**Pneumatic three-jaw self-centring gripper, size 67**

**Who it is for**
- Robot cell operators who pick up and place round parts, and who repair their own grippers.
- They need one gripper that finds the part's centre, from outside or inside.

**What it must do**
- Open and close three jaws together, 6 mm each, in 0.08 s per stroke.
- Hold 3.3 kg at 6 bar by friction alone, with a friction of 0.1 and a safety of 2.
- Take the full grip force at 8 bar on fingers that grip up to 76 mm from the robot face.
- Take 250 N along the main axis on each finger face.

**Limits**
- Body diameter 67 mm; jaws and fittings may stand out of it.
- Without fingers, at most 70 mm high and 750 g.
- Filtered air, 3 to 8 bar, from the cell's 5/2 valve.
- Dry indoor cells, IP40.

**What it must fit**
- Adapter plate: three M5 bolts 120° apart and two opposite 4 mm dowels, all on a 57 mm circle. Two M3 air ports on a 53 mm circle, for use without hoses.
- Existing fingers, on outward-looking faces: two M4 screws 13 mm apart along the main axis. Between them lie a 5 mm cross key and a 4 mm dowel.
- M5 hose fittings to ISO 16030.
- Two round 4 mm magnetic switches, owned by the operator.
- Grease guns for DIN 3405 funnel nipples.

**Upkeep**
- Greased while on the robot.
- Every seal can be changed with hand tools.

**Volume and cost**
- 400 a year.
- Factory cost of €280 or less.

**Our shop and suppliers**
- Sheet work, welding, grinding, milling and turning in house. Suppliers for castings, forgings, mouldings, extrusions, sintered parts, heat treatment and coatings.

---

**How much piston fits inside 67 mm**

I start with the grip. Holding 3.3 kg at a friction of 0.1 and a safety of 2 takes 3.3 × 9.81 × 2 / 0.1 = 647 N from the three jaws together, or 216 N each. The jaws must also stay centred on each other.

Three small cylinders, one behind each jaw, would need a bore of at least 21 mm each at 6 bar. They would still need a linkage to keep a common centre. One piston on the main axis gives the centring for nothing if it drives all three jaws through one rigid piece. Bell cranks could do that, but they add three levers and three pins, and they touch the jaws along lines. I choose a wedge with three slanted hooks, which slide on flat faces in T-slots in the jaws.

The slant sets the bore. I allow 60% efficiency for friction. At 45° the piston must pull 647 / 0.6 = 1079 N, which needs a 49 mm bore round a 12 mm stem. The M5 bolt heads on the 57 mm circle forbid that, because their 10 mm pockets reach in to a radius of 23.5 mm. With 8 mm of piston stroke for 6 mm of jaw stroke (36.9° from the axis), the pull falls to 809 N and the bore to 43.1 mm. I take 44 mm. The wall at the bolt pockets is then 1.5 mm, and at 8 bar its hoop stress is 0.8 × 22 / 1.5 = 12 MPa. More stroke would lower the force further, but it lengthens both the cylinder and the wedge's room, and the height is limited to 70 mm.

At 6 bar the stem side gives 0.6 × 1407 = 844 N. The jaws close with 0.6 × 844 × 8/6 = 675 N together. Gripping from inside uses the full piston face, with 912 N.

Bought cylinders come in bores of 40 and 50 mm. The first pulls too little, 0.6 × 1144 = 686 N, and the second runs into the bolt pockets, so I bore the cylinder in the body. The body, plates and jaws then end at 60.5 mm.

**Guiding a jaw with a tall finger**

At 8 bar the larger piston face gives each jaw 0.6 × 1216 × 8/6 / 3 = 324 N, so I design for 330 N. The channel floor lies 36 mm above the robot face, and the finger grips 40 mm above that. With the jaw open, about 19 mm of its sole still bears. The moment of 330 × 40 = 13.2 N·m becomes a pair of forces of about 700 N at the ends of that length.

Miniature rolling guides would run more easily. Three sets at some €50 each take over half the cost aim, so the jaws are plain greased slides. Each is 13.9 mm wide, in a 14 mm channel, with 0.06 mm of play after anodising.

Something must hold the jaws down. One slotted top plate cannot enter the notches of three jaws at once. Three sector plates can, each sliding in from its own side. They are 4.5 mm thick and reach over the jaws' shoulders. The 700 N splits between two plate edges, 350 N each. Each plate has four M3 screws, two along each edge, because an outside grip lifts the jaw's inner end and an inside grip its outer end.

The axial load is milder. With 250 N on the open jaw's face, 8 mm beyond the plates' ends, the plates carry 250 × (1 + 8/18.9) = 356 N per jaw. On top of a full grip from inside, that makes about 1050 N, or 530 N on each edge.

**Hooks, stem and piston**

Each hook is 8 mm wide and bears on the jaw's lips over 1.7 mm on either side of its web. If one finger meets the part alone at 8 bar, the whole pull goes through one hook: 1126 / sin 36.9° = 1877 N. With the jaw open that gives about 80 MPa on the lips. Wedge and jaws are therefore of 16MnCr5, case hardened and ground. So are the guide plates, because the jaws rub on them.

The same case pushes the stem sideways, with at most 1216 × 8/6 = 1622 N. The stem runs directly in the hard-anodised body, on lands of 2.6 and 6.65 mm on either side of its seal. That is 111 mm² and 15 MPa on average. The hook pushes from above the guide, so the edges bear more, and that peak is still to be worked out before release. A bush would be replaceable, but it adds a piece and a fit, so the cost aim decides against it.

The stem also guides the piston, which is 43.6 mm in the 44 mm bore, so only its O-ring touches. The piston stops on a ring of the rear cover when closed, and with its boss in the body when open. Gaps of 0.6 and 0.5 mm remain for the air to spread over its face.

**Air, switches and grease**

Port A leads through the cylinder's roof and closes the jaws. Port B leads down the wall to a 1.6 mm cross hole at the piston's lower edge and opens them. That hole has to fit between the rear cover and the piston's seal. Opening in 0.08 s takes 152 cm³/s, or 76 m/s through the hole. Both ports are repeated as M3 threads in the robot face, shut with set screws when hoses are used. A third M5 port vents the wedge's room. There are no cables of the gripper's own.

A bonded ring magnet in the piston works the switches however the piston is turned. They sit in two C-slots in the body, which must be non-magnetic.

A drive-in nipple under each jaw feeds a groove in its sole, which stays over the supply hole through the stroke. Holes and grooves in the jaw carry grease on to the hook and to the shoulders.

**Making 400 a year**

Nearly every working face needs machining, so a casting die would save little and would have to be paid for by 400 bodies a year. I cut everything from bar and sheet.

- The body is of 7075, turned, milled, drilled, hard anodised and honed. Steel is 2.8 times as heavy and would break the mass limit.
- The piston and rear cover are turned from 7075 bar, then drilled and tapped; the cover's three ears are milled.
- The wedge is turned and then milled, so its arms must be open to a cutter from above and along the slant.
- The jaws are milled from flat bar.
- The guide plates and the stainless centre cover are laser cut from sheet, so both are flat pieces.
- A thin aluminium nameplate is laser cut and glued into a pocket.

O-rings, screws, nipples, the magnet and the two M5 plugs in the box are bought.

**Putting it together and taking it apart**

Nipples, plugs and stem seal go into the body first, then the wedge from above. Each jaw is lowered down its hook onto the channel floor; its pointed tail passes the other jaws. The guide plates slide in from the sides, and the centre cover closes the top. From the rear come the piston with its magnet and two seals, the M5 screw with thread locker, and the rear cover.

For service, the rear cover and one screw give access to three of the four seals. The stem seal needs the centre cover, plates, jaws and wedge out as well. The rear cover lies sunk in the robot face and the piston deep in its bore, with nothing to grip. Each therefore has two blind M3 threads in its rear face, for screws to pull it out by; without them someone would drive both out with compressed air. The tools are hex keys, a seal pick, pliers and two M3 screws 30 mm long.

**Check against the brief**

- Jaw stroke 6 mm, driven together: met.
- 0.08 s per stroke: to be tested with the operator's valve and hoses, and with the check valves named below.
- 3.3 kg: to be tested. I calculate 675 N against 647 N, which leaves only 4%. Guide friction is worst with the jaws open and the finger at full height. The 60% must be worked out for that position; if it comes out below 58%, the piston needs more stroke and the hooks a steeper slant.
- Full grip at 76 mm: to be tested. Each plate edge takes 350 N, which pries on its M3 screws, and I estimate 40 MPa at the edge of the anodised floor. One finger meeting the part alone triples both. The screws, with their preload, and the floor have to be calculated for that case before release.
- 250 N axial: alone it is milder than the grip, 356 N on the plates against 700 N. Together with a full grip from inside, about 1050 N, it is to be tested.
- Body 67 mm: met. Height 60.5 mm, of 70 mm allowed: met.
- Mass: about 650 g by estimate, within 750 g; to be weighed.
- 3 to 8 bar: strength is worked at 8 bar; free running at 3 bar is to be tested, also with the check valves, which must still open at that pressure.
- IP40: to be tested, with the purge port piped or silenced. The jaws have no wipers.
- Adapter (M5 bolts and 4 mm dowels on 57 mm, M3 ports on 53 mm), fingers (M4 threads 13 mm apart, 5 mm slot, 4 mm dowel), M5 fittings and DIN 3405 grease guns: met, but the purge fitting can only go in after the robot bolt beneath it. Without hoses, ports A and B need M5 plugs, and two come in the box. Switching: to be tested.
- Greasing on the robot: met with a nozzle under 9 mm across, which passes below a finger; once with the jaws closed and once open.
- Seals with hand tools: met, though the stem seal is slow. Two M3 screws pull out the rear cover, and then the piston. Should a seal stick and one screw take 200 N alone, its 1.5 mm of full thread bears that on about π × 3 × 1.5 / 2 = 7 mm², at 29 MPa, which 7075 bears easily.
- €280: not costed; this must be done before release, with the check valves included. Plain slides, the bushless stem and parts cut from stock serve it.

The design has weaknesses, and two of them must be cured before release. The grip lasts only while the air does, because there is no spring and the ramp does not lock itself; each air line needs a pilot-operated check valve right at the gripper, in case a hose tears. Both valves need a hand vent for service, and they add to the cost. I still have to find valves that open at 3 bar, and a place for them when the gripper runs without hoses. A worn stem guide or channel means a new body. One finger meeting the part alone takes three times its share. I estimate 880 MPa then at the wedge's groove corner, against about 900 MPa that the case bears, so parts should be presented near the centre. A broken hook would drop the part, so the wedge must also be made strong enough to bear this load repeatedly. A radius in that corner and a thicker web would help, but both take width from the jaw's lips, so their sizes have to be worked out together and proved under load. The model below has neither cure yet: its wedge is not strengthened, and it lacks the check valves with their hand vents.

design.py (build123d, millimetres) builds the pieces and their assembly, and ends with product, the parts list, where each made piece names the folder of its shop programs. Its other words: bodies: what moves as one, the first standing still; joins: how the copies of a body hold; joints: a tree, each at 0 in the pose drawn; stops: copies that meet at the end of a range; couples: gears, screws, belts and cables; order: each copy with the way it comes from, and how far; show: about six seconds of the product at work; stands: false if it is held, hung or bolted down; mounted: what a wall, door or bench holds; part_of: the larger machine; yearly: how many are made in a year; spec: the ratings, loads, sizes and flows of such a product; drives: what moves each axis; tools: tool points with their payload.

FILE: design.py
"""Pneumatic three-jaw self-centring gripper, size 67.

One double-acting piston moves a three-hook wedge; the wedge moves three jaws radially.
Sizes are given in the gripper's own frame: Z from the rear face toward the jaws, jaw 1 along X, jaws closed.
"""
from collections import namedtuple
from math import atan, cos, degrees, pi, radians, sin, tan

from build123d import *


# A hole: drill and its full depth, tap or reamer and its depth, width of the chamfered mouth, angle of the drill's point.
Drilling = namedtuple("Drilling", "drill depth size reach mouth point", defaults=(0, 0, 0, 118))
PITCH, TAP_MOUTH = {3: 0.5, 4: 0.7, 5: 0.8}, {3: 3.4, 4: 4.6, 5: 5.4}
TAP_LEAD, CHIP_ROOM = 3, 2  # in pitches: the tap's tip goes past the full thread, and the drill past the tap


def blind_thread(size, full):
    """A blind tapped hole whose thread is fully cut to the given depth."""
    pitch = PITCH[size]
    reach = full + TAP_LEAD * pitch
    return Drilling(round(size - pitch, 1), round(reach + CHIP_ROOM * pitch, 2), size, round(reach, 2), TAP_MOUTH[size])


# Fits: hard anodising narrows a bore or channel by its thickness; the plays are those that are left after it
ANODISE, JAW_PLAY, STEM_PLAY = 0.025, 0.06, 0.045

# Strokes and supply
JAWS = (0, 120, 240)
JAW_STROKE, PISTON_STROKE = 6, 8
RAMP = degrees(atan(JAW_STROKE / PISTON_STROKE))  # slant of the hooks from the main axis
BAR, BAR_MAX, STROKE_SECONDS = 6, 8, 0.08

# Body, outside
BODY_D, BODY_H = 67, 51.5
BODY_R = BODY_D / 2
REAR_CHAMFER, TOP_CHAMFER = 0.8, 1.3
LINES = ((23.5, 0.15), (26.5, 0.1))  # height and depth of the two fine turned lines round the body
LOBE_W, SCALLOP_R, SCALLOP_Z = 32.3, 20, 32.5
SCALLOPS = tuple(a + 60 for a in JAWS)
LOBE_FLAT = (LOBE_W / 2 + SCALLOP_R) / tan(radians(60))  # where the scallop's curve runs into a lobe's flat side
SCALLOP_BOTTOM = (LOBE_W / 2 + SCALLOP_R) / sin(radians(60)) - SCALLOP_R
CHANNEL_W, CHANNEL_Z, CHANNEL_FLARE = 14, 36, 32.3
LABEL_L, LABEL_W, LABEL_Z, LABEL_FLOOR = 28, 10, 10, 29.8
LABEL_T, LABEL_GAP = 0.46, 0.3

# Robot face: three ISO 4762 M5 bolts and two ISO 8734 dowels of 4 mm on one circle
BOLT_CIRCLE = 57
BOLT_POCKET_W, BOLT_SEAT_Z = 10, 16
BOLT_HOLE = Drilling(5.5, BOLT_SEAT_Z + 0.5, mouth=6.1)
MOUNT_DOWELS, MOUNT_DOWEL_HOLE = (150, 330), Drilling(3.8, 7, 4, 6, 4.6)

# Low seat in the scallop beside jaw 1
SEAT_Z, SEAT_STEP = 22, 0.15  # the step keeps the cutter's shank clear

# Two C-slots for 4 mm round magnetic switches, whose own set screws clamp them; one on each side of a bolt
SWITCH_SIDE, SWITCH_ANGLE, SWITCH_R = SCALLOPS[1], 17.5, 27.5
SWITCH_BORE, SWITCH_THROAT = Drilling(4.2, SCALLOP_Z + 0.5, mouth=4.8), 2.6
SWITCHES = (SWITCH_SIDE - SWITCH_ANGLE, SWITCH_SIDE + SWITCH_ANGLE)

# Cylinder
BORE_D, ROOF_Z, BORE_LEAD = 44, 21, (0.4, 0.7)
GALLERY_D, GALLERY_Z = 44.8, (6.1, 6.6, 8, 8.7)  # ramped relief that keeps the piston's seal off the cross hole's edge
STEM_BORE, LEAD = 12, 0.4
WELL_D, WELL_Z = 17, CHANNEL_Z - 0.3  # room for the wedge's hub; the stem guide reaches up to its floor
STEM_GROOVE_D, STEM_GROOVE_Z = 15.3, 26
CORD, GROOVE_W = 2, 2.65  # sliding metric O-rings of stem and piston
STATIC_CORD, STATIC_GROOVE_W = 1.5, 2  # metric O-rings of the rear cover and of the stem's seat

# Air: M5 ports with spot faces for ISO 16030 fittings
PORT_A, PORT_Z, PORT_FACE, SPOT_D = 30, 26.5, 32.5, 10  # closes the jaws
PORT_B = 90  # opens the jaws
PORT = blind_thread(5, 4.5)
PURGE, PURGE_Z, PURGE_FACE = 294, 44, 21.1
PURGE_WAY = Drilling(1.5, PURGE_FACE - WELL_D / 2 + 0.5)
PLUG_L, PLUG_SUNK = 3, 0.3
PLUG_THREAD = blind_thread(3, PLUG_L + PLUG_SUNK)
RISER_R, RISER = 26.5, PLUG_THREAD._replace(depth=PORT_Z)  # hose-free M3 ports in the robot face
ROOF_WAY_R = 19.5
PORT_A_WAY, ROOF_WAY = Drilling(3, PORT_FACE - ROOF_WAY_R + 1.5), Drilling(2.5, PORT_Z - ROOF_Z)
CROSS_Z = 7.3  # from port B's riser under the piston
CROSS_WAY = Drilling(1.6, BODY_R - BORE_D / 2 + 0.5)

# Grease: DIN 3405 drive-in funnel nipples
NIPPLE_Z, NIPPLE_HEAD_D, NIPPLE_HEAD_H = 31.2, 6.6, 0.8
FUNNEL_D, FUNNEL_DEPTH, BALL_D = 5.6, 1.3, 3
NIPPLE_SHANK_D, NIPPLE_L, NIPPLE_HOLE = 5.06, 5, Drilling(4.8, 6, 5, 5.5, 5.6)  # knurled shank in 5 H7
GREASE_RISER_R, GREASE_RISER = 26.5, Drilling(1.8, CHANNEL_Z - NIPPLE_Z)
GREASE_WAY = Drilling(2, BODY_R - GREASE_RISER_R + 0.5)

# Rear cover, sunk in the robot face; its heights count from its own outer face
COVER_SUNK, FLANGE_D, FLANGE_T, COVER_GAP = 0.1, 47, 3, 0.2
EAR_W, EAR_R, EAR_FILLET = 10, 26, 3.5
SPIGOT_D, SPIGOT_H = BORE_D - 0.12, 6.3
COVER_GROOVE_D, COVER_GROOVE_Z = 41.6, 3.6
STOP_D, STOP_H, HEAD_ROOM_D, HEAD_ROOM_Z = 17, 6.9, 11, 2.9
COVER_SCREW_L, M4_SINK = 10, (4.5, 8.96)
COVER_THREAD = blind_thread(4, COVER_SCREW_L - FLANGE_T)
COVER_SEAT_Z = COVER_SUNK + FLANGE_T

# Piston; its heights count from its underside
PISTON_Z = COVER_SUNK + STOP_H
PISTON_D = BORE_D - 0.4  # the stem guides the piston, and only its seal touches the bore
PISTON_T, PISTON_GROOVE_D = 5.5, 40.6
BOSS_D, BOSS_H, BOSS_ROOM_D = 20, 8, 21
STEM_SEAT_Z, SEAT_GROOVE_D, SEAT_GROOVE_Z = 4, 14.3, 5  # the stem's seat and the groove of its O-ring
PISTON_SCREW_L, SCREW_HOLE_D, SCREW_ROOM_D, SCREW_ROOM_H = 10, 5.5, 10.4, 1.5
MAGNET_D, MAGNET_BORE, MAGNET_H, GLUE_GAP = 38, 30, 3, 0.1  # a ring works the switches however the piston is turned
MAGNET_Z = PISTON_T - MAGNET_H - 2 * GLUE_GAP
OPEN_STOP_Z = PISTON_Z + BOSS_H + PISTON_STROKE

# Blind threads in the rear cover and in the piston, for two M3 screws that pull them out
PULLER_R, PULLER_SIDES, PULLER_THREAD = 12, (90, 270), blind_thread(3, 1.5)

# Jaw; its sizes count from the lower edge of the finger face
JAW_FACE, JAW_H, NECK_W = 34.5, 24.5, 8
JAW_W, SHOULDER_H = CHANNEL_W - ANODISE - JAW_PLAY, BODY_H - CHANNEL_Z - JAW_PLAY
JAW_CHAMFER, SOLE_CHAMFER = 0.6, 1
KEY_W, KEY_DEPTH, KEY_Z, FINGER_PITCH = 5, 2.5, 10.5, 13  # cross slot for the finger's key
FINGER_THREAD, FINGER_DOWEL = blind_thread(4, 5), Drilling(3.8, 6, 4, 5)
JAW_L, HEAD_L, RAMP_TOP = 29.5, 17.5, 3.5
TAIL_W, TAIL_ANGLE = 6, 60  # the pointed tail passes the other jaws as the jaw is lowered onto its hook
LIP_T, SLOT_T, THROAT_W, SLOT_W = 6.3, 2.8, 4.6, 8.2  # T-slot, measured square to the ramp
MOUTH_L, MOUTH_DEPTH = SLOT_T / cos(radians(RAMP)), 0.75  # the T-slot's chamfered mouth in the sole
MOUTH_X = RAMP_TOP * tan(radians(RAMP)) + LIP_T / cos(radians(RAMP)) + MOUTH_L / 2 - JAW_L

# Grease ways of the jaw: a groove in the sole lies over the body's riser all through the stroke
GREASE_W, SOLE_GROOVE_DEPTH, FLANK_GROOVE_DEPTH = 2.4, 0.8, 1.2
SOLE_GROOVE_X = GREASE_RISER_R - JAW_FACE - JAW_STROKE / 2
GREASE_D, GREASE_X, GREASE_Z = 2, -12.5, 9  # where the holes from the sole, to the flanks and to the T-slot meet
GREASE_OUTLETS = [(x, SHOULDER_H + 0.5) for x in (-10, -22)]  # where the flanks' grooves come out under the guide plates

# Wedge; its heights count from the end of the stem
WEDGE_Z, WEDGE_GAP = PISTON_Z + STEM_SEAT_Z, 0.5  # closed, its arms stand this far above the channels' floors
STEM_D, STEM_L = STEM_BORE - ANODISE - STEM_PLAY, CHANNEL_Z + WEDGE_GAP - WEDGE_Z
STEM_LEAD = (0.5, 0.9)
STEM_ROOT = 0.8  # radius from the stem into the arms
WEDGE_D, WEDGE_T, ARM_W, ARM_FILLET = 36, 8, 8, 10
WEB_W, HOOK_PLAY, LIP_ROOM = 4.2, 0.04, 0.3
HOOK_NOSE, HUB_STEP, HOOK_CHAMFER = 10, 1.2, 0.5  # the hooks stand above the hub, and their ends lead into the T-slots
STEM_THREAD = blind_thread(5, PISTON_SCREW_L - STEM_SEAT_Z + SCREW_ROOM_H)

# Guide plates and centre cover
PLATE_T, PLATE_END, PLATE_EDGE, PLATE_CHAMFER, PLATE_CORNER = 4.5, 32.5, 4.5, 1, 0.6
PLATE_NOSE = 1.5  # radius of the corner nearest the main axis
PLATE_SCREWS = [(x, 11.3) for x in (26.5, 16.5)]  # along a jaw, and beside it; their countersunk heads locate the plate
TOP_SCREW_L, M3_SINK = 12, (3.4, 6.72)
PLATE_THREAD = blind_thread(3, TOP_SCREW_L - PLATE_T)
CAP_D, CAP_T, CAP_SCREW_R, CAP_SCREW_L = 32, 3.04, 11.5, 6
CAP_THREAD = Drilling(PLATE_THREAD.drill, PLATE_T, 3, PLATE_T, TAP_MOUTH[3])  # tapped through each guide plate
PLATE_TOP = BODY_H + PLATE_T
HEAD_Z, TAIL_H = PLATE_TOP - CHANNEL_Z + 0.25, PLATE_TOP - CHANNEL_Z - 0.3  # the jaw's head clears the plates, its tail the cover


def turned(point, angle):
    """A point of the XY plane, turned about the main axis."""
    x, y = point
    c, s = cos(radians(angle)), sin(radians(angle))
    return x * c - y * s, x * s + y * c


def both_sides(points, angles):
    """Points beside a jaw and their mirror images, at each of the angles."""
    return [turned((x, side * y), a) for a in angles for x, y in points for side in (1, -1)]


def on_plate(points):
    """Points beside a jaw, on both wings of a guide plate."""
    return [(x, side * y) for x, y in (turned(p, -60) for p in points) for side in (1, -1)]


def radial(angle, r, z):
    """A place on the body's side, its Z pointing outward."""
    return Location(Plane((*turned((r, 0), angle), z), x_dir=(0, 0, 1), z_dir=(*turned((1, 0), angle), 0)))


def rear(angle, r, z=0):
    """A place on a face that looks toward the robot."""
    return Location((*turned((r, 0), angle), z), (180, 0, 0))


def ramp_plane(x, z):
    """Square to the ramp: X points from the jaw's slanted face into the jaw, Z up the ramp."""
    c, s = cos(radians(RAMP)), sin(radians(RAMP))
    return Plane((x, 0, z), x_dir=(c, 0, s), z_dir=(-s, 0, c))


JAW_RAMP = ramp_plane(-JAW_L, RAMP_TOP)
WEDGE_RAMP = ramp_plane(JAW_FACE - JAW_L, CHANNEL_Z + RAMP_TOP - WEDGE_Z)
HOOK_WAY = JAW_RAMP.to_local_coords(Vector(GREASE_X, 0, GREASE_Z))  # end of the grease hole that is drilled through the T-slot's throat


def tip_length(hole):
    return hole.drill / 2 / tan(radians(hole.point / 2))


class Drilled(BasePartObject):
    """Cuts a Drilling at each location, toward its -Z."""

    def __init__(self, hole):
        r = (hole.size or hole.drill) / 2
        mouth = max(hole.mouth / 2, r)
        points = [(0, 0.1), (mouth + 0.1, 0.1) if mouth > r else (r, 0.1), (r, r - mouth)]
        if hole.size:
            points += [(r, -hole.reach), (hole.drill / 2, -hole.reach)]
        points += [(hole.drill / 2, -hole.depth), (0, -hole.depth - tip_length(hole))]
        section = Face(Wire.make_polygon([(x, 0, z) for x, z in dict.fromkeys(points)]))
        super().__init__(Solid.revolve(section, 360, Axis.Z), mode=Mode.SUBTRACT)


def scallop_sketch(angles):
    """The V with a round bottom between two lobes."""
    with BuildSketch() as vee:
        corner = LOBE_W / 2 / sin(radians(60))
        x, y = turned((BODY_R + 8, LOBE_W / 2), -60)
        Polygon((corner, 0), (x, y), (BODY_D, 0), (x, -y), align=None)
        fillet(vee.vertices().sort_by(Axis.X)[0], SCALLOP_R)
    with BuildSketch() as scallops:
        for a in angles:
            add(vee.sketch, rotation=a)
    return scallops.sketch


def seat_sketch():
    """The low seat is this outline, widened by half a bolt pocket: it follows the scallop from the lobe's corner to its middle."""
    inset = BOLT_POCKET_W / 2 + SEAT_STEP
    corner, root = [(x, -LOBE_W / 2 - inset) for x in (BODY_R + 2, LOBE_FLAT)]
    middle, mouth = [turned((r, 0), SCALLOPS[2]) for r in (SCALLOP_BOTTOM + inset, BODY_R + 7)]
    with BuildSketch() as seat:
        with BuildLine():
            Polyline(middle, mouth, corner, root)
            TangentArc(root, middle, tangent=(-1, 0))
        make_face()
    return seat.sketch


def flange_sketch(gap=0):
    """The rear cover's flange with its three ears."""
    with BuildSketch() as flange:
        Circle(FLANGE_D / 2 + gap)
        with PolarLocations(EAR_R / 2, 3):
            SlotCenterToCenter(EAR_R, EAR_W + 2 * gap)
        roots = [v for v in flange.vertices() if abs(Vector(v).length - FLANGE_D / 2 - gap) < 1e-3]
        fillet(roots, EAR_FILLET - gap)
    return flange.sketch


def make_body():
    bore, stem, well = BORE_D / 2, STEM_BORE / 2, WELL_D / 2
    lines = [p for z, depth in LINES for p in ((BODY_R, z - depth), (BODY_R - depth, z), (BODY_R, z + depth))]
    gallery = zip((bore, GALLERY_D / 2, GALLERY_D / 2, bore), reversed(GALLERY_Z))
    with BuildPart() as body:
        # Turned shape: outside, cylinder, stem guide with its seal groove, well for the wedge
        with BuildSketch(Plane.XZ):
            Polygon((bore + BORE_LEAD[0], 0), (BODY_R - REAR_CHAMFER, 0), (BODY_R, REAR_CHAMFER), *lines,
                    (BODY_R, BODY_H - TOP_CHAMFER), (BODY_R - TOP_CHAMFER, BODY_H), (well, BODY_H), (well, WELL_Z),
                    (stem + LEAD, WELL_Z), (stem, WELL_Z - LEAD), (stem, STEM_GROOVE_Z + GROOVE_W),
                    (STEM_GROOVE_D / 2, STEM_GROOVE_Z + GROOVE_W), (STEM_GROOVE_D / 2, STEM_GROOVE_Z), (stem, STEM_GROOVE_Z),
                    (stem, OPEN_STOP_Z + LEAD), (stem + LEAD, OPEN_STOP_Z), (BOSS_ROOM_D / 2, OPEN_STOP_Z), (BOSS_ROOM_D / 2, ROOF_Z),
                    (bore, ROOF_Z), *gallery, (bore, COVER_SEAT_Z + BORE_LEAD[1]), (bore + BORE_LEAD[0], COVER_SEAT_Z), align=None)
        revolve(axis=Axis.Z)

        # Scallops, low seat and bolt pockets
        with BuildSketch(Plane.XY.offset(SCALLOP_Z)):
            add(scallop_sketch(SCALLOPS))
        extrude(amount=BODY_H, mode=Mode.SUBTRACT)
        with BuildSketch(Plane.XY.offset(SEAT_Z)):
            add(seat_sketch())
            offset(amount=BOLT_POCKET_W / 2)
        extrude(amount=SCALLOP_Z - SEAT_Z, dir=(0, 0, 1), mode=Mode.SUBTRACT)
        with BuildSketch(Plane.XY.offset(BOLT_SEAT_Z)):
            with PolarLocations(BOLT_CIRCLE / 2 + BOLT_POCKET_W / 2, 3, SCALLOPS[0]):
                SlotCenterToCenter(BOLT_POCKET_W, BOLT_POCKET_W)
        extrude(amount=SCALLOP_Z - BOLT_SEAT_Z, mode=Mode.SUBTRACT)

        # Jaw channels with flared mouths
        half = CHANNEL_W / 2
        with BuildSketch(Plane.XY.offset(CHANNEL_Z)):
            with PolarLocations(0, 3):
                Polygon((0, -half), (CHANNEL_FLARE, -half), (CHANNEL_FLARE + 2, -half - 2),
                        (CHANNEL_FLARE + 2, half + 2), (CHANNEL_FLARE, half), (0, half), align=None)
        extrude(amount=BODY_H, mode=Mode.SUBTRACT)

        # Top face: screws of the guide plates
        with Locations(*[(x, y, BODY_H) for x, y in both_sides(PLATE_SCREWS, JAWS)]):
            Drilled(PLATE_THREAD)

        # Robot face: rear cover's pocket and screws, bolts, dowels, bores of the switch slots
        extrude(flange_sketch(COVER_GAP), COVER_SEAT_Z, mode=Mode.SUBTRACT)
        for angles, r, z, hole in ((JAWS, EAR_R, COVER_SEAT_Z, COVER_THREAD), (SCALLOPS, BOLT_CIRCLE / 2, 0, BOLT_HOLE),
                                   (MOUNT_DOWELS, BOLT_CIRCLE / 2, 0, MOUNT_DOWEL_HOLE), (SWITCHES, SWITCH_R, 0, SWITCH_BORE)):
            with Locations(*[rear(a, r, z) for a in angles]):
                Drilled(hole)

        # The switch slots' throats
        with BuildSketch():
            with Locations(*[turned((SWITCH_R, 0), a) for a in SWITCHES]):
                Rectangle(BODY_R / 2, SWITCH_THROAT, rotation=SWITCH_SIDE, align=(Align.MIN, Align.CENTER))
        extrude(amount=SCALLOP_Z, mode=Mode.SUBTRACT)

        # Air: three ports, the way from A through the roof, the way from B under the piston, the purge way
        with Locations(radial(PORT_A, PORT_FACE, PORT_Z), radial(PORT_B, PORT_FACE, PORT_Z), radial(PURGE, PURGE_FACE, PURGE_Z)):
            Cylinder(SPOT_D / 2, SPOT_D / 2, align=(Align.CENTER, Align.CENTER, Align.MIN), mode=Mode.SUBTRACT)
            Drilled(PORT)
        for place, hole in ((radial(PORT_A, PORT_FACE, PORT_Z), PORT_A_WAY), (rear(PORT_A, ROOF_WAY_R, ROOF_Z), ROOF_WAY),
                            (rear(PORT_A, RISER_R), RISER), (rear(PORT_B, RISER_R), RISER),
                            (radial(PORT_B, BODY_R, CROSS_Z), PLUG_THREAD), (radial(PORT_B, BODY_R, CROSS_Z), CROSS_WAY),
                            (radial(PURGE, PURGE_FACE, PURGE_Z), PURGE_WAY)):
            with Locations(place):
                Drilled(hole)

        # Grease: from each nipple up to the groove in its jaw's sole
        with Locations(*[radial(a, BODY_R, NIPPLE_Z) for a in JAWS]):
            Drilled(NIPPLE_HOLE)
            Drilled(GREASE_WAY)
        with Locations((0, 0, CHANNEL_Z)), PolarLocations(GREASE_RISER_R, 3):
            Drilled(GREASE_RISER)

        # Nameplate pocket
        with BuildSketch(Plane.YZ.offset(LABEL_FLOOR)):
            with Locations((0, LABEL_Z)):
                SlotOverall(LABEL_L, LABEL_W)
        extrude(amount=BODY_R - LABEL_FLOOR + 1, mode=Mode.SUBTRACT)
    return body.part


def jaw_section():
    """Half of the jaw's section (y, z), from the sole up, with its chamfered corners."""
    w, n, c = JAW_W / 2, NECK_W / 2, JAW_CHAMFER
    return [(w - SOLE_CHAMFER, 0), (w, SOLE_CHAMFER), (w, SHOULDER_H - c), (w - c, SHOULDER_H), (n, SHOULDER_H),
            (n, HEAD_Z), (w - c, HEAD_Z), (w, HEAD_Z + c), (w, JAW_H - c), (w - c, JAW_H)]


def make_jaw():
    with BuildPart() as jaw:
        with BuildSketch(Plane.YZ):
            Polygon(*jaw_section(), *[(-y, z) for y, z in reversed(jaw_section())], align=None)
        extrude(amount=-JAW_L)
        chamfer(jaw.faces().sort_by(Axis.X)[-1].edges(), JAW_CHAMFER)

        # The tail runs under the centre cover, and its corners are cut off
        with Locations((-HEAD_L, 0, TAIL_H)):
            Box(JAW_L, CHANNEL_W, JAW_H, align=(Align.MAX, Align.CENTER, Align.MIN), mode=Mode.SUBTRACT)
        with BuildSketch():
            x, y = turned((TAIL_W, 0), TAIL_ANGLE)
            Polygon((-JAW_L, TAIL_W / 2), (x - JAW_L, TAIL_W / 2 + y), (-JAW_L, TAIL_W / 2 + y), align=None)
            mirror(about=Plane.XZ)
        extrude(amount=JAW_H, dir=(0, 0, 1), mode=Mode.SUBTRACT)

        # Slanted face and T-slot for the wedge's hook, with a lead-in round its mouth in the sole
        with BuildSketch(JAW_RAMP):
            Rectangle(JAW_L, CHANNEL_W, align=(Align.MAX, Align.CENTER))
            Rectangle(LIP_T, THROAT_W, align=(Align.MIN, Align.CENTER))
            with Locations((LIP_T, 0)):
                Rectangle(SLOT_T, SLOT_W, align=(Align.MIN, Align.CENTER))
        extrude(amount=JAW_L, both=True, mode=Mode.SUBTRACT)
        for z in (0, MOUTH_DEPTH):
            with BuildSketch(Plane.XY.offset(z)):
                with Locations((MOUTH_X, 0)):
                    RectangleRounded(MOUTH_L + 2 * (LEAD - z), SLOT_W + 2 * (LEAD - z), 2 * LEAD - z)
        loft(ruled=True, mode=Mode.SUBTRACT)

        # Grease: from the sole's groove up into the jaw, on to the hook, and out along both flanks to the shoulders
        with BuildSketch():
            with Locations((SOLE_GROOVE_X, 0)):
                SlotOverall(JAW_STROKE, GREASE_W)
        extrude(amount=SOLE_GROOVE_DEPTH, mode=Mode.SUBTRACT)
        for place, depth in ((rear(0, GREASE_X), GREASE_Z), (Location((GREASE_X, -JAW_W / 2, GREASE_Z), (90, 0, 0)), JAW_W),
                             (JAW_RAMP.location * Location((0, 0, HOOK_WAY.Z), (0, -90, 0)), HOOK_WAY.X - GREASE_D / 4)):
            with Locations(place):
                Drilled(Drilling(GREASE_D, depth))
        for side in (1, -1):
            with BuildSketch(Plane.XZ.offset(side * JAW_W / 2)):
                for x, z in GREASE_OUTLETS:
                    SlotCenterPoint(((GREASE_X + x) / 2, (GREASE_Z + z) / 2), (x, z), GREASE_W)
            extrude(amount=-side * FLANK_GROOVE_DEPTH, mode=Mode.SUBTRACT)

        # Finger face: two M4 threads; a 5 H7 cross slot and a 4 H7 dowel hole, both ground after hardening
        with Locations((0, 0, KEY_Z)):
            Box(2 * KEY_DEPTH, CHANNEL_W, KEY_W, mode=Mode.SUBTRACT)
        with Locations(radial(0, 0, KEY_Z - FINGER_PITCH / 2), radial(0, 0, KEY_Z + FINGER_PITCH / 2)):
            Drilled(FINGER_THREAD)
        with Locations(radial(0, -KEY_DEPTH, KEY_Z)):
            Drilled(FINGER_DOWEL)
    return jaw.part


def make_wedge():
    r = STEM_D / 2
    with BuildPart() as wedge:
        # Three arms
        with BuildSketch(Plane.XY.offset(STEM_L - STEM_ROOT)) as star:
            with PolarLocations(0, 3):
                Rectangle(WEDGE_D, ARM_W, align=(Align.MIN, Align.CENTER))
            fillet([v for v in star.vertices() if Vector(v).length < ARM_W], ARM_FILLET)
            Circle(WEDGE_D / 2, mode=Mode.INTERSECT)
        extrude(amount=STEM_ROOT + WEDGE_T)

        # Their undersides run into the stem with a radius
        with BuildSketch(Plane.XZ) as under:
            Polygon((r, 0), (WEDGE_D, 0), (WEDGE_D, STEM_L), (r, STEM_L), align=None)
            fillet(under.vertices().sort_by_distance((0, STEM_L))[0], STEM_ROOT)
        revolve(axis=Axis.Z, mode=Mode.SUBTRACT)

        # Lead-in of the hooks: chamfered sides, and an upright nose where the hub is stepped down
        chamfer(wedge.edges().group_by(Axis.Z)[-1], HOOK_CHAMFER)
        with BuildSketch(Plane.XY.offset(STEM_L + WEDGE_T)):
            RegularPolygon(HOOK_NOSE, 3, major_radius=False, rotation=SCALLOPS[0])
        extrude(amount=-HUB_STEP, mode=Mode.SUBTRACT)

        # On each arm the hook's back, and a groove on either side for the jaw's lips
        for a in JAWS:
            with BuildSketch(Plane(Rot(0, 0, a) * WEDGE_RAMP.location)):
                with Locations((LIP_T + SLOT_T - HOOK_PLAY / 2, 0)):
                    Rectangle(WEDGE_T, 2 * ARM_W, align=(Align.MIN, Align.CENTER))
                with Locations(*[(-LIP_ROOM, side * (WEB_W + ARM_W) / 2) for side in (1, -1)]):
                    Rectangle(LIP_ROOM + LIP_T + HOOK_PLAY / 2, ARM_W, align=(Align.MIN, Align.CENTER))
            extrude(amount=2 * WEDGE_T, both=True, mode=Mode.SUBTRACT)

        # Stem with a lead-in for its seals, and the piston screw's thread
        with BuildSketch(Plane.XZ):
            Polygon((0, 0), (r - STEM_LEAD[0], 0), (r, STEM_LEAD[1]), (r, STEM_L), (0, STEM_L), align=None)
        revolve(axis=Axis.Z)
        with Locations(rear(0, 0)):
            Drilled(STEM_THREAD)
    return wedge.part


def make_piston():
    r, seat, room = PISTON_D / 2, STEM_BORE / 2, SCREW_ROOM_D / 2
    land = (PISTON_T - GROOVE_W) / 2
    with BuildPart() as piston:
        with BuildSketch(Plane.XZ):
            Polygon((room + LEAD, 0), (r - LEAD, 0), (r, LEAD), (r, land), (PISTON_GROOVE_D / 2, land),
                    (PISTON_GROOVE_D / 2, land + GROOVE_W), (r, land + GROOVE_W), (r, PISTON_T - LEAD), (r - LEAD, PISTON_T),
                    (BOSS_D / 2, PISTON_T), (BOSS_D / 2, BOSS_H - LEAD), (BOSS_D / 2 - LEAD, BOSS_H),
                    (seat + LEAD, BOSS_H), (seat, BOSS_H - LEAD), (seat, SEAT_GROOVE_Z + STATIC_GROOVE_W),
                    (SEAT_GROOVE_D / 2, SEAT_GROOVE_Z + STATIC_GROOVE_W), (SEAT_GROOVE_D / 2, SEAT_GROOVE_Z), (seat, SEAT_GROOVE_Z),
                    (seat, STEM_SEAT_Z), (SCREW_HOLE_D / 2, STEM_SEAT_Z),
                    (SCREW_HOLE_D / 2, SCREW_ROOM_H), (room, SCREW_ROOM_H), (room, LEAD), align=None)
        revolve(axis=Axis.Z)
        # Groove for the ring magnet
        with BuildSketch(Plane.XY.offset(MAGNET_Z)):
            Circle(MAGNET_D / 2 + GLUE_GAP)
            Circle(MAGNET_BORE / 2 - GLUE_GAP, mode=Mode.SUBTRACT)
        extrude(amount=PISTON_T, mode=Mode.SUBTRACT)
        with Locations(*[rear(a, PULLER_R) for a in PULLER_SIDES]):
            Drilled(PULLER_THREAD)
    return piston.part


def make_rear_cover():
    r, groove, room = SPIGOT_D / 2, COVER_GROOVE_D / 2, HEAD_ROOM_D / 2
    with BuildPart() as cover:
        extrude(flange_sketch(), FLANGE_T)
        # Spigot with its seal groove, and the ring that the piston stops on
        with BuildSketch(Plane.XZ):
            Polygon((0, FLANGE_T), (r, FLANGE_T), (r, COVER_GROOVE_Z), (groove, COVER_GROOVE_Z),
                    (groove, COVER_GROOVE_Z + STATIC_GROOVE_W), (r, COVER_GROOVE_Z + STATIC_GROOVE_W),
                    (r, SPIGOT_H - LEAD), (r - LEAD, SPIGOT_H), (STOP_D / 2, SPIGOT_H), (STOP_D / 2, STOP_H), (0, STOP_H), align=None)
        revolve(axis=Axis.Z)
        with Locations((0, 0, HEAD_ROOM_Z)):
            Cylinder(room, STOP_H, align=(Align.CENTER, Align.CENTER, Align.MIN), mode=Mode.SUBTRACT)
        with Locations(*[rear(a, EAR_R) for a in JAWS]):
            Drilled(Drilling(M4_SINK[0], FLANGE_T, mouth=M4_SINK[1], point=180))
        with Locations(*[rear(a, PULLER_R) for a in PULLER_SIDES]):
            Drilled(PULLER_THREAD)
    return cover.part


def plate_sketch():
    """A guide plate fills the sector between two jaws; X runs down the middle of its scallop."""
    with BuildSketch() as plate:
        corners = [(PLATE_END - PLATE_CORNER, PLATE_EDGE), (PLATE_END, PLATE_EDGE + PLATE_CORNER), (PLATE_END, LOBE_W)]
        wing = [turned(p, -60) for p in corners]
        Polygon((PLATE_EDGE / sin(radians(60)), 0), *wing, *[(x, -y) for x, y in reversed(wing)], align=None)
        fillet(plate.vertices().sort_by(Axis.X)[0], PLATE_NOSE)
        Circle(BODY_R, mode=Mode.INTERSECT)
        add(scallop_sketch([0]), mode=Mode.SUBTRACT)
    return plate.sketch


def make_guide_plate():
    with BuildPart() as plate:
        extrude(plate_sketch(), PLATE_T)
        scallop = scallop_sketch([0])
        top = plate.edges().group_by(Axis.Z)[-1]
        chamfer([e for e in top if scallop.distance_to(e @ 0.5 - Vector(0, 0, PLATE_T)) < 1e-3], PLATE_CHAMFER)
        for points, hole in ((on_plate(PLATE_SCREWS), Drilling(M3_SINK[0], PLATE_T, mouth=M3_SINK[1])), ([(CAP_SCREW_R, 0)], CAP_THREAD)):
            with Locations(*[(x, y, PLATE_T) for x, y in points]):
                Drilled(hole)
    return plate.part


def make_centre_cover():
    with BuildPart() as cap:
        with BuildSketch():
            Circle(CAP_D / 2)
        extrude(amount=CAP_T)
        with Locations((0, 0, CAP_T)), PolarLocations(CAP_SCREW_R, 3, SCALLOPS[0]):
            Drilled(Drilling(M3_SINK[0], CAP_T, mouth=M3_SINK[1]))
    return cap.part


def make_nameplate():
    with BuildPart() as label:
        with BuildSketch():
            SlotOverall(LABEL_L - 2 * LABEL_GAP, LABEL_W - 2 * LABEL_GAP, rotation=90)
        extrude(amount=LABEL_T)
    return label.part


# Bought parts

def make_grease_nipple():
    head, shank, ball = NIPPLE_HEAD_D / 2, NIPPLE_SHANK_D / 2, BALL_D / 2
    floor = NIPPLE_HEAD_H - FUNNEL_DEPTH
    with BuildPart() as nipple:
        with BuildSketch(Plane.XZ):
            with BuildLine():
                Polyline((0, floor + 0.8), (0, -NIPPLE_L), (shank - LEAD, -NIPPLE_L), (shank, LEAD - NIPPLE_L), (shank, 0), (head, 0),
                         (head, NIPPLE_HEAD_H - 0.2), (head - 0.2, NIPPLE_HEAD_H), (FUNNEL_D / 2, NIPPLE_HEAD_H),
                         (ball, floor), (ball - 0.2, floor))
                TangentArc((0, floor + 0.8), (ball - 0.2, floor), tangent=(1, 0))
            make_face()
        revolve(axis=Axis.Z)
    return nipple.part


def make_screw(d, length, head, top, key, key_depth):
    """A hexagon socket screw; head is the outline (r, z) from the shank up to its top face."""
    tip = 0.1 * d
    with BuildPart() as screw:
        with BuildSketch(Plane.XZ):
            Polygon((0, -length), (d / 2 - tip, -length), (d / 2, tip - length), *head, (0, top), align=None)
        revolve(axis=Axis.Z)
        with BuildSketch(Plane.XY.offset(top)):
            RegularPolygon(key / 2, 6, major_radius=False)
        extrude(amount=-key_depth, mode=Mode.SUBTRACT)
    return screw.part


def make_top_screw():
    return make_screw(3, TOP_SCREW_L, [(1.5, 1.5 - M3_SINK[1] / 2), (M3_SINK[1] / 2, 0)], 0, 2, 1.3)


def make_centre_screw():
    return make_screw(3, CAP_SCREW_L, [(1.5, 1.5 - M3_SINK[1] / 2), (M3_SINK[1] / 2, 0)], 0, 2, 1.3)


def make_cover_screw():
    return make_screw(4, COVER_SCREW_L, [(2, 2 - M4_SINK[1] / 2), (M4_SINK[1] / 2, 0)], 0, 2.5, 1.8)


def make_piston_screw():
    return make_screw(5, PISTON_SCREW_L, [(2.5, 0), (4.25, 0), (4.25, 4.5), (3.85, 5)], 5, 4, 2.75)


def make_plug():
    return make_screw(3, PLUG_L, [(1.5, 0)], 0, 1.5, 1.2)


def make_o_ring(inner, outer, cord):
    with BuildPart() as ring:
        Torus((inner + outer) / 4, cord / 2)
    return ring.part


def make_piston_seal():
    return make_o_ring(PISTON_GROOVE_D, BORE_D, CORD)


def make_stem_seal():
    return make_o_ring(STEM_D, STEM_GROOVE_D, CORD)


def make_cover_seal():
    return make_o_ring(COVER_GROOVE_D, BORE_D, STATIC_CORD)


def make_seat_seal():
    return make_o_ring(STEM_D, SEAT_GROOVE_D, STATIC_CORD)


def make_magnet():
    with BuildPart() as magnet:
        with BuildSketch():
            Circle(MAGNET_D / 2)
            Circle(MAGNET_BORE / 2, mode=Mode.SUBTRACT)
        extrude(amount=MAGNET_H)
        chamfer(magnet.edges().filter_by(GeomType.CIRCLE), 0.3)
    return magnet.part


LYING = Location((0, 0, BODY_R), (0, -90, 0))


def at(x, y, z):
    return [round(v, 3) for v in (LYING * Pos(x, y, z)).position]


def way(x, y, z):
    return [round(v, 5) for v in (LYING * Pos(x, y, z)).position - LYING.position]


def around(angle, r, z):
    return at(*turned((r, 0), angle), z)


def outward(angle):
    return way(*turned((1, 0), angle), 0)


if __name__ == "__main__":
    jaw, plate, nipple, plug = make_jaw(), make_guide_plate(), make_grease_nipple(), make_plug()
    top_screw, centre_screw, cover_screw = make_top_screw(), make_centre_screw(), make_cover_screw()
    assembly = Compound(children=[
        LYING * make_body(),  # Body-1
        *[LYING * Rot(0, 0, a) * Pos(JAW_FACE, 0, CHANNEL_Z) * jaw for a in JAWS],  # Jaw
        *[LYING * Rot(0, 0, a) * Pos(0, 0, BODY_H) * plate for a in SCALLOPS],  # Guide plate
        LYING * Pos(0, 0, PLATE_TOP) * make_centre_cover(),  # Centre cover-1
        LYING * Pos(0, 0, WEDGE_Z) * make_wedge(),  # Wedge-1
        LYING * Pos(0, 0, PISTON_Z) * make_piston(),  # Piston-1
        LYING * Pos(0, 0, COVER_SUNK) * make_rear_cover(),  # Rear cover-1
        LYING * radial(0, LABEL_FLOOR, LABEL_Z) * make_nameplate(),  # Nameplate-1
        *[LYING * radial(a, BODY_R, NIPPLE_Z) * nipple for a in JAWS],  # Grease nipple
        LYING * Pos(0, 0, PISTON_Z + PISTON_T / 2) * make_piston_seal(),  # Piston seal-1
        LYING * Pos(0, 0, STEM_GROOVE_Z + GROOVE_W / 2) * make_stem_seal(),  # Stem seal-1
        LYING * Pos(0, 0, COVER_SUNK + COVER_GROOVE_Z + STATIC_GROOVE_W / 2) * make_cover_seal(),  # Cover seal-1
        LYING * Pos(0, 0, PISTON_Z + SEAT_GROOVE_Z + STATIC_GROOVE_W / 2) * make_seat_seal(),  # Seat seal-1
        LYING * rear(0, 0, PISTON_Z + SCREW_ROOM_H) * make_piston_screw(),  # Piston screw-1
        LYING * Pos(0, 0, PISTON_Z + MAGNET_Z) * make_magnet(),  # Magnet-1
        *[LYING * rear(a, EAR_R, COVER_SUNK) * cover_screw for a in JAWS],  # Cover screw
        *[LYING * Pos(x, y, PLATE_TOP) * top_screw for x, y in both_sides(PLATE_SCREWS, JAWS)],  # Top screw
        *[LYING * Pos(*turned((CAP_SCREW_R, 0), a), PLATE_TOP + CAP_T) * centre_screw for a in SCALLOPS],  # Centre screw
        *[LYING * rear(a, RISER_R, PLUG_SUNK) * plug for a in (PORT_A, PORT_B)],  # Plug
        LYING * radial(PORT_B, BODY_R - PLUG_SUNK, CROSS_Z) * plug,  # Plug-3
    ])

# Forces: at 6 bar the piston pushes with 912 N and pulls with 844 N. The ramp gives 8 : 6, and friction leaves 60%:
# the three jaws close with 675 N together, which holds 3.3 kg at a friction of 0.1 and a safety of 2.
# The grip lasts only while the air does: there is no spring, and the ramp does not lock itself.
PULL_AREA = pi / 4 * (BORE_D ** 2 - STEM_BORE ** 2)
PULL, PULL_MAX = round(PULL_AREA * BAR / 10), round(PULL_AREA * BAR_MAX / 10)
JAW_FORCE = round(0.6 * PULL * PISTON_STROKE / JAW_STROKE / 3)
JAW_FORCE_MAX, GRIP_Z = 330, CHANNEL_Z + 40  # one jaw's force at 8 bar, and where its finger grips
AXIAL_MAX = 250
HOOK_TRAVEL = 9.5  # up the ramp, until a jaw's lips have passed the nose of its hook
UP, DOWN = way(0, 0, 1), way(0, 0, -1)
NUMBERED = tuple(enumerate(JAWS, 1))
STEEL, ALLOY, BLACK = "case-hardening steel 16MnCr5", "aluminium 7075-T6", "#333238 anodised"


def copies(name, *numbers):
    return [f"{name}-{n}" for n in numbers]


product = {
    "name": "Pneumatic three-jaw gripper, size 67",
    "yearly": 400,
    "pieces": {
        "Body": {"folder": "body", "material": ALLOY, "finish": BLACK},
        "Jaw": {"folder": "jaw", "material": STEEL, "finish": "steel"},
        "Guide plate": {"folder": "guide_plate", "material": STEEL, "finish": "steel"},
        "Centre cover": {"folder": "centre_cover", "material": "stainless steel 304", "finish": "stainless steel"},
        "Wedge": {"folder": "wedge", "material": STEEL, "finish": "blackened steel"},
        "Piston": {"folder": "piston", "material": ALLOY, "finish": "aluminium"},
        "Rear cover": {"folder": "rear_cover", "material": ALLOY, "finish": BLACK},
        "Nameplate": {"folder": "nameplate", "material": "aluminium 5052-H32", "finish": "aluminium"},
        "Grease nipple": {"bought": "funnel grease nipple DIN 3405, knurled drive-in shank 5 mm", "material": "steel", "finish": "nickel", "grams": 1},
        "Piston seal": {"bought": "ORING 40x2", "material": "rubber NBR"},
        "Stem seal": {"bought": "ORING 11.5x2", "material": "rubber NBR"},
        "Cover seal": {"bought": "ORING 41x1.5", "material": "rubber NBR"},
        "Seat seal": {"bought": "ORING 11.5x1.5", "material": "rubber NBR"},
        "Piston screw": {"bought": f"ISO4762 M5x{PISTON_SCREW_L}"},
        "Magnet": {"bought": f"ring magnet {MAGNET_D} x {MAGNET_BORE} x {MAGNET_H}, bonded NdFeB, epoxy coated, poles on its flat faces",
                   "material": "bonded neodymium", "finish": "dark grey paint", "grams": 7.6},
        "Cover screw": {"bought": f"ISO10642 M4x{COVER_SCREW_L}"},
        "Top screw": {"bought": f"ISO10642 M3x{TOP_SCREW_L}"},
        "Centre screw": {"bought": f"ISO10642 M3x{CAP_SCREW_L}"},
        "Plug": {"bought": f"ISO4026 M3x{PLUG_L}"},
    },
    "bodies": {
        "housing": ["Body-1"],
        "piston": ["Piston-1", "Wedge-1", "Piston seal-1", "Seat seal-1", "Piston screw-1", "Magnet-1"],
        **{f"jaw {n}": [f"Jaw-{n}"] for n, _ in NUMBERED},
    },
    # The countersunk screws also go in with a removable thread locker, which is not listed
    # Two M5 plugs, for ports A and B without hoses, come loose in the box and are not listed either
    "joins": [
        ["Nameplate-1", "Body-1", "glue"],
        ["Piston screw-1", "Wedge-1", "glue"],  # thread locker
        *[[plug, "Body-1", "glue"] for plug in copies("Plug", 1, 2, 3)],  # thread sealant
        ["Magnet-1", "Piston-1", "glue"],
        *[[nipple, "Body-1", "press"] for nipple in copies("Grease nipple", 1, 2, 3)],
    ],
    "joints": [
        {"name": "piston", "type": "slide", "on": "housing", "moves": "piston", "at": at(0, 0, PISTON_Z + PISTON_T / 2), "axis": UP,
         "range": [0, PISTON_STROKE]},
        *[{"name": f"jaw {n}", "type": "slide", "on": "housing", "moves": f"jaw {n}", "axis": outward(a), "range": [0, JAW_STROKE],
           "at": around(a, JAW_FACE - HEAD_L / 2, CHANNEL_Z + SHOULDER_H / 2)} for n, a in NUMBERED],
    ],
    "stops": [
        {"joint": "piston", "at": 0, "between": ["Piston-1", "Rear cover-1"]},
        {"joint": "piston", "at": PISTON_STROKE, "between": ["Piston-1", "Body-1"]},
    ],
    # Each hook slides in its jaw's T-slot, and drives the jaw both ways
    "couples": [{"follows": f"jaw {n}", "drive": "piston", "ratio": JAW_STROKE / PISTON_STROKE, "between": [f"Jaw-{n}", "Wedge-1"]}
                for n, _ in NUMBERED],
    # Supply: air at 6 bar (3 to 8) from a 5/2 valve outside, 23 cm3 a cycle. The gripper has no electrics and no cables of its own.
    "drives": [{"joint": "piston", "by": ["Body-1", "Piston-1"], "rated": PULL, "peak": PULL_MAX, "speed": PISTON_STROKE / STROKE_SECONDS}],
    "tools": [{"on": "Jaw-1", "at": at(JAW_FACE, 0, CHANNEL_Z + KEY_Z), "payload_kg": 3.3}],
    "order": [
        {"put": ["Body-1"]},
        *[{"put": [f"Grease nipple-{n}"], "from": outward(a), "travel": 10} for n, a in NUMBERED],
        {"put": copies("Plug", 1, 2), "from": DOWN, "travel": 8},
        {"put": ["Plug-3"], "from": outward(PORT_B), "travel": 8},
        {"put": ["Stem seal-1"], "from": DOWN, "travel": 32},
        {"put": ["Wedge-1"], "from": UP, "travel": 45},
        # One jaw at a time is lowered into its channel, slides down its hook, and comes to rest on the channel's floor
        *[{"put": [f"Jaw-{n}"], "path": [way(*Vector(0, 0, HOOK_TRAVEL).rotate(Axis.Y, -RAMP).rotate(Axis.Z, a)), way(0, 0, JAW_H)]}
          for n, a in NUMBERED],
        *[{"put": [f"Guide plate-{n}"], "from": outward(a), "travel": 35} for n, a in enumerate(SCALLOPS, 1)],
        {"put": copies("Top screw", *range(1, 13)), "from": UP, "travel": 18},
        {"put": ["Centre cover-1"], "from": UP, "travel": 10},
        {"put": copies("Centre screw", 1, 2, 3), "from": UP, "travel": 12},
        {"group": "piston", "steps": [
            {"put": ["Piston-1"]},
            {"put": ["Magnet-1"], "from": UP, "travel": 8},
            {"put": ["Seat seal-1"], "from": UP, "travel": 6},
            {"put": ["Piston seal-1"], "from": UP, "travel": 10},
        ]},
        {"put": ["@piston"], "from": DOWN, "travel": 20},
        {"put": ["Piston screw-1"], "from": DOWN, "travel": 25},
        {"group": "rear cover", "steps": [{"put": ["Rear cover-1"]}, {"put": ["Cover seal-1"], "from": UP, "travel": 8}]},
        {"put": ["@rear cover"], "from": DOWN, "travel": 12},
        {"put": copies("Cover screw", 1, 2, 3), "from": DOWN, "travel": 15},
        {"put": ["Nameplate-1"], "from": outward(0), "travel": 8},
    ],
    "show": [
        {"move": {"piston": PISTON_STROKE}, "seconds": 1.2},
        {"move": {"piston": PISTON_STROKE / 2}, "seconds": 0.8},
        {"move": {"piston": PISTON_STROKE / 2}, "seconds": 0.6},
        {"move": {"piston": PISTON_STROKE}, "seconds": 0.8},
        {"move": {"piston": 0}, "seconds": 1},
        {"move": {"piston": PISTON_STROKE}, "seconds": 0.8},
        {"move": {"piston": 0}, "seconds": 0.8},
    ],
    "stands": False,
    "mounted": ["Body-1"],
    "part_of": "industrial robot",
    "spec": {
        "grams": 650,
        "ip": 40,  # with the purge port piped, or fitted with a silencer
        "mates": [["Body-1", f"PCD {BOLT_CIRCLE}"], ["Body-1", "M5"], ["Jaw-1", "M4"]],
        "work": [{"drive": "piston", "by": "fluid", "out": "jaw 1", "travel": JAW_STROKE, "newtons": 3 * JAW_FORCE, "rated": PULL}],
        "loads": [
            {"in": "Body-1", "bar": BAR_MAX},
            # Gripping from outside, and from inside
            *[{"on": f"Jaw-{n}", "newtons": JAW_FORCE_MAX, "way": outward(a + turn), "at": around(a, JAW_FACE, GRIP_Z)}
              for turn in (0, 180) for n, a in NUMBERED],
            *[{"on": f"Jaw-{n}", "newtons": AXIAL_MAX, "way": UP, "at": around(a, JAW_FACE, CHANNEL_Z + KEY_Z)} for n, a in NUMBERED],
        ],
        # Port A to the room over the piston; port B to the gallery, which is open to the room under it
        "flows": [
            {"of": "air", "bar": BAR, "in": around(PORT_A, PORT_FACE - 1, PORT_Z), "out": around(PORT_A, ROOF_WAY_R, ROOF_Z - 2), "bore": 2},
            {"of": "air", "bar": BAR, "in": around(PORT_B, PORT_FACE - 1, PORT_Z), "out": around(PORT_B, GALLERY_D / 2 + 0.5, CROSS_Z), "bore": 1.5},
        ],
    },
}
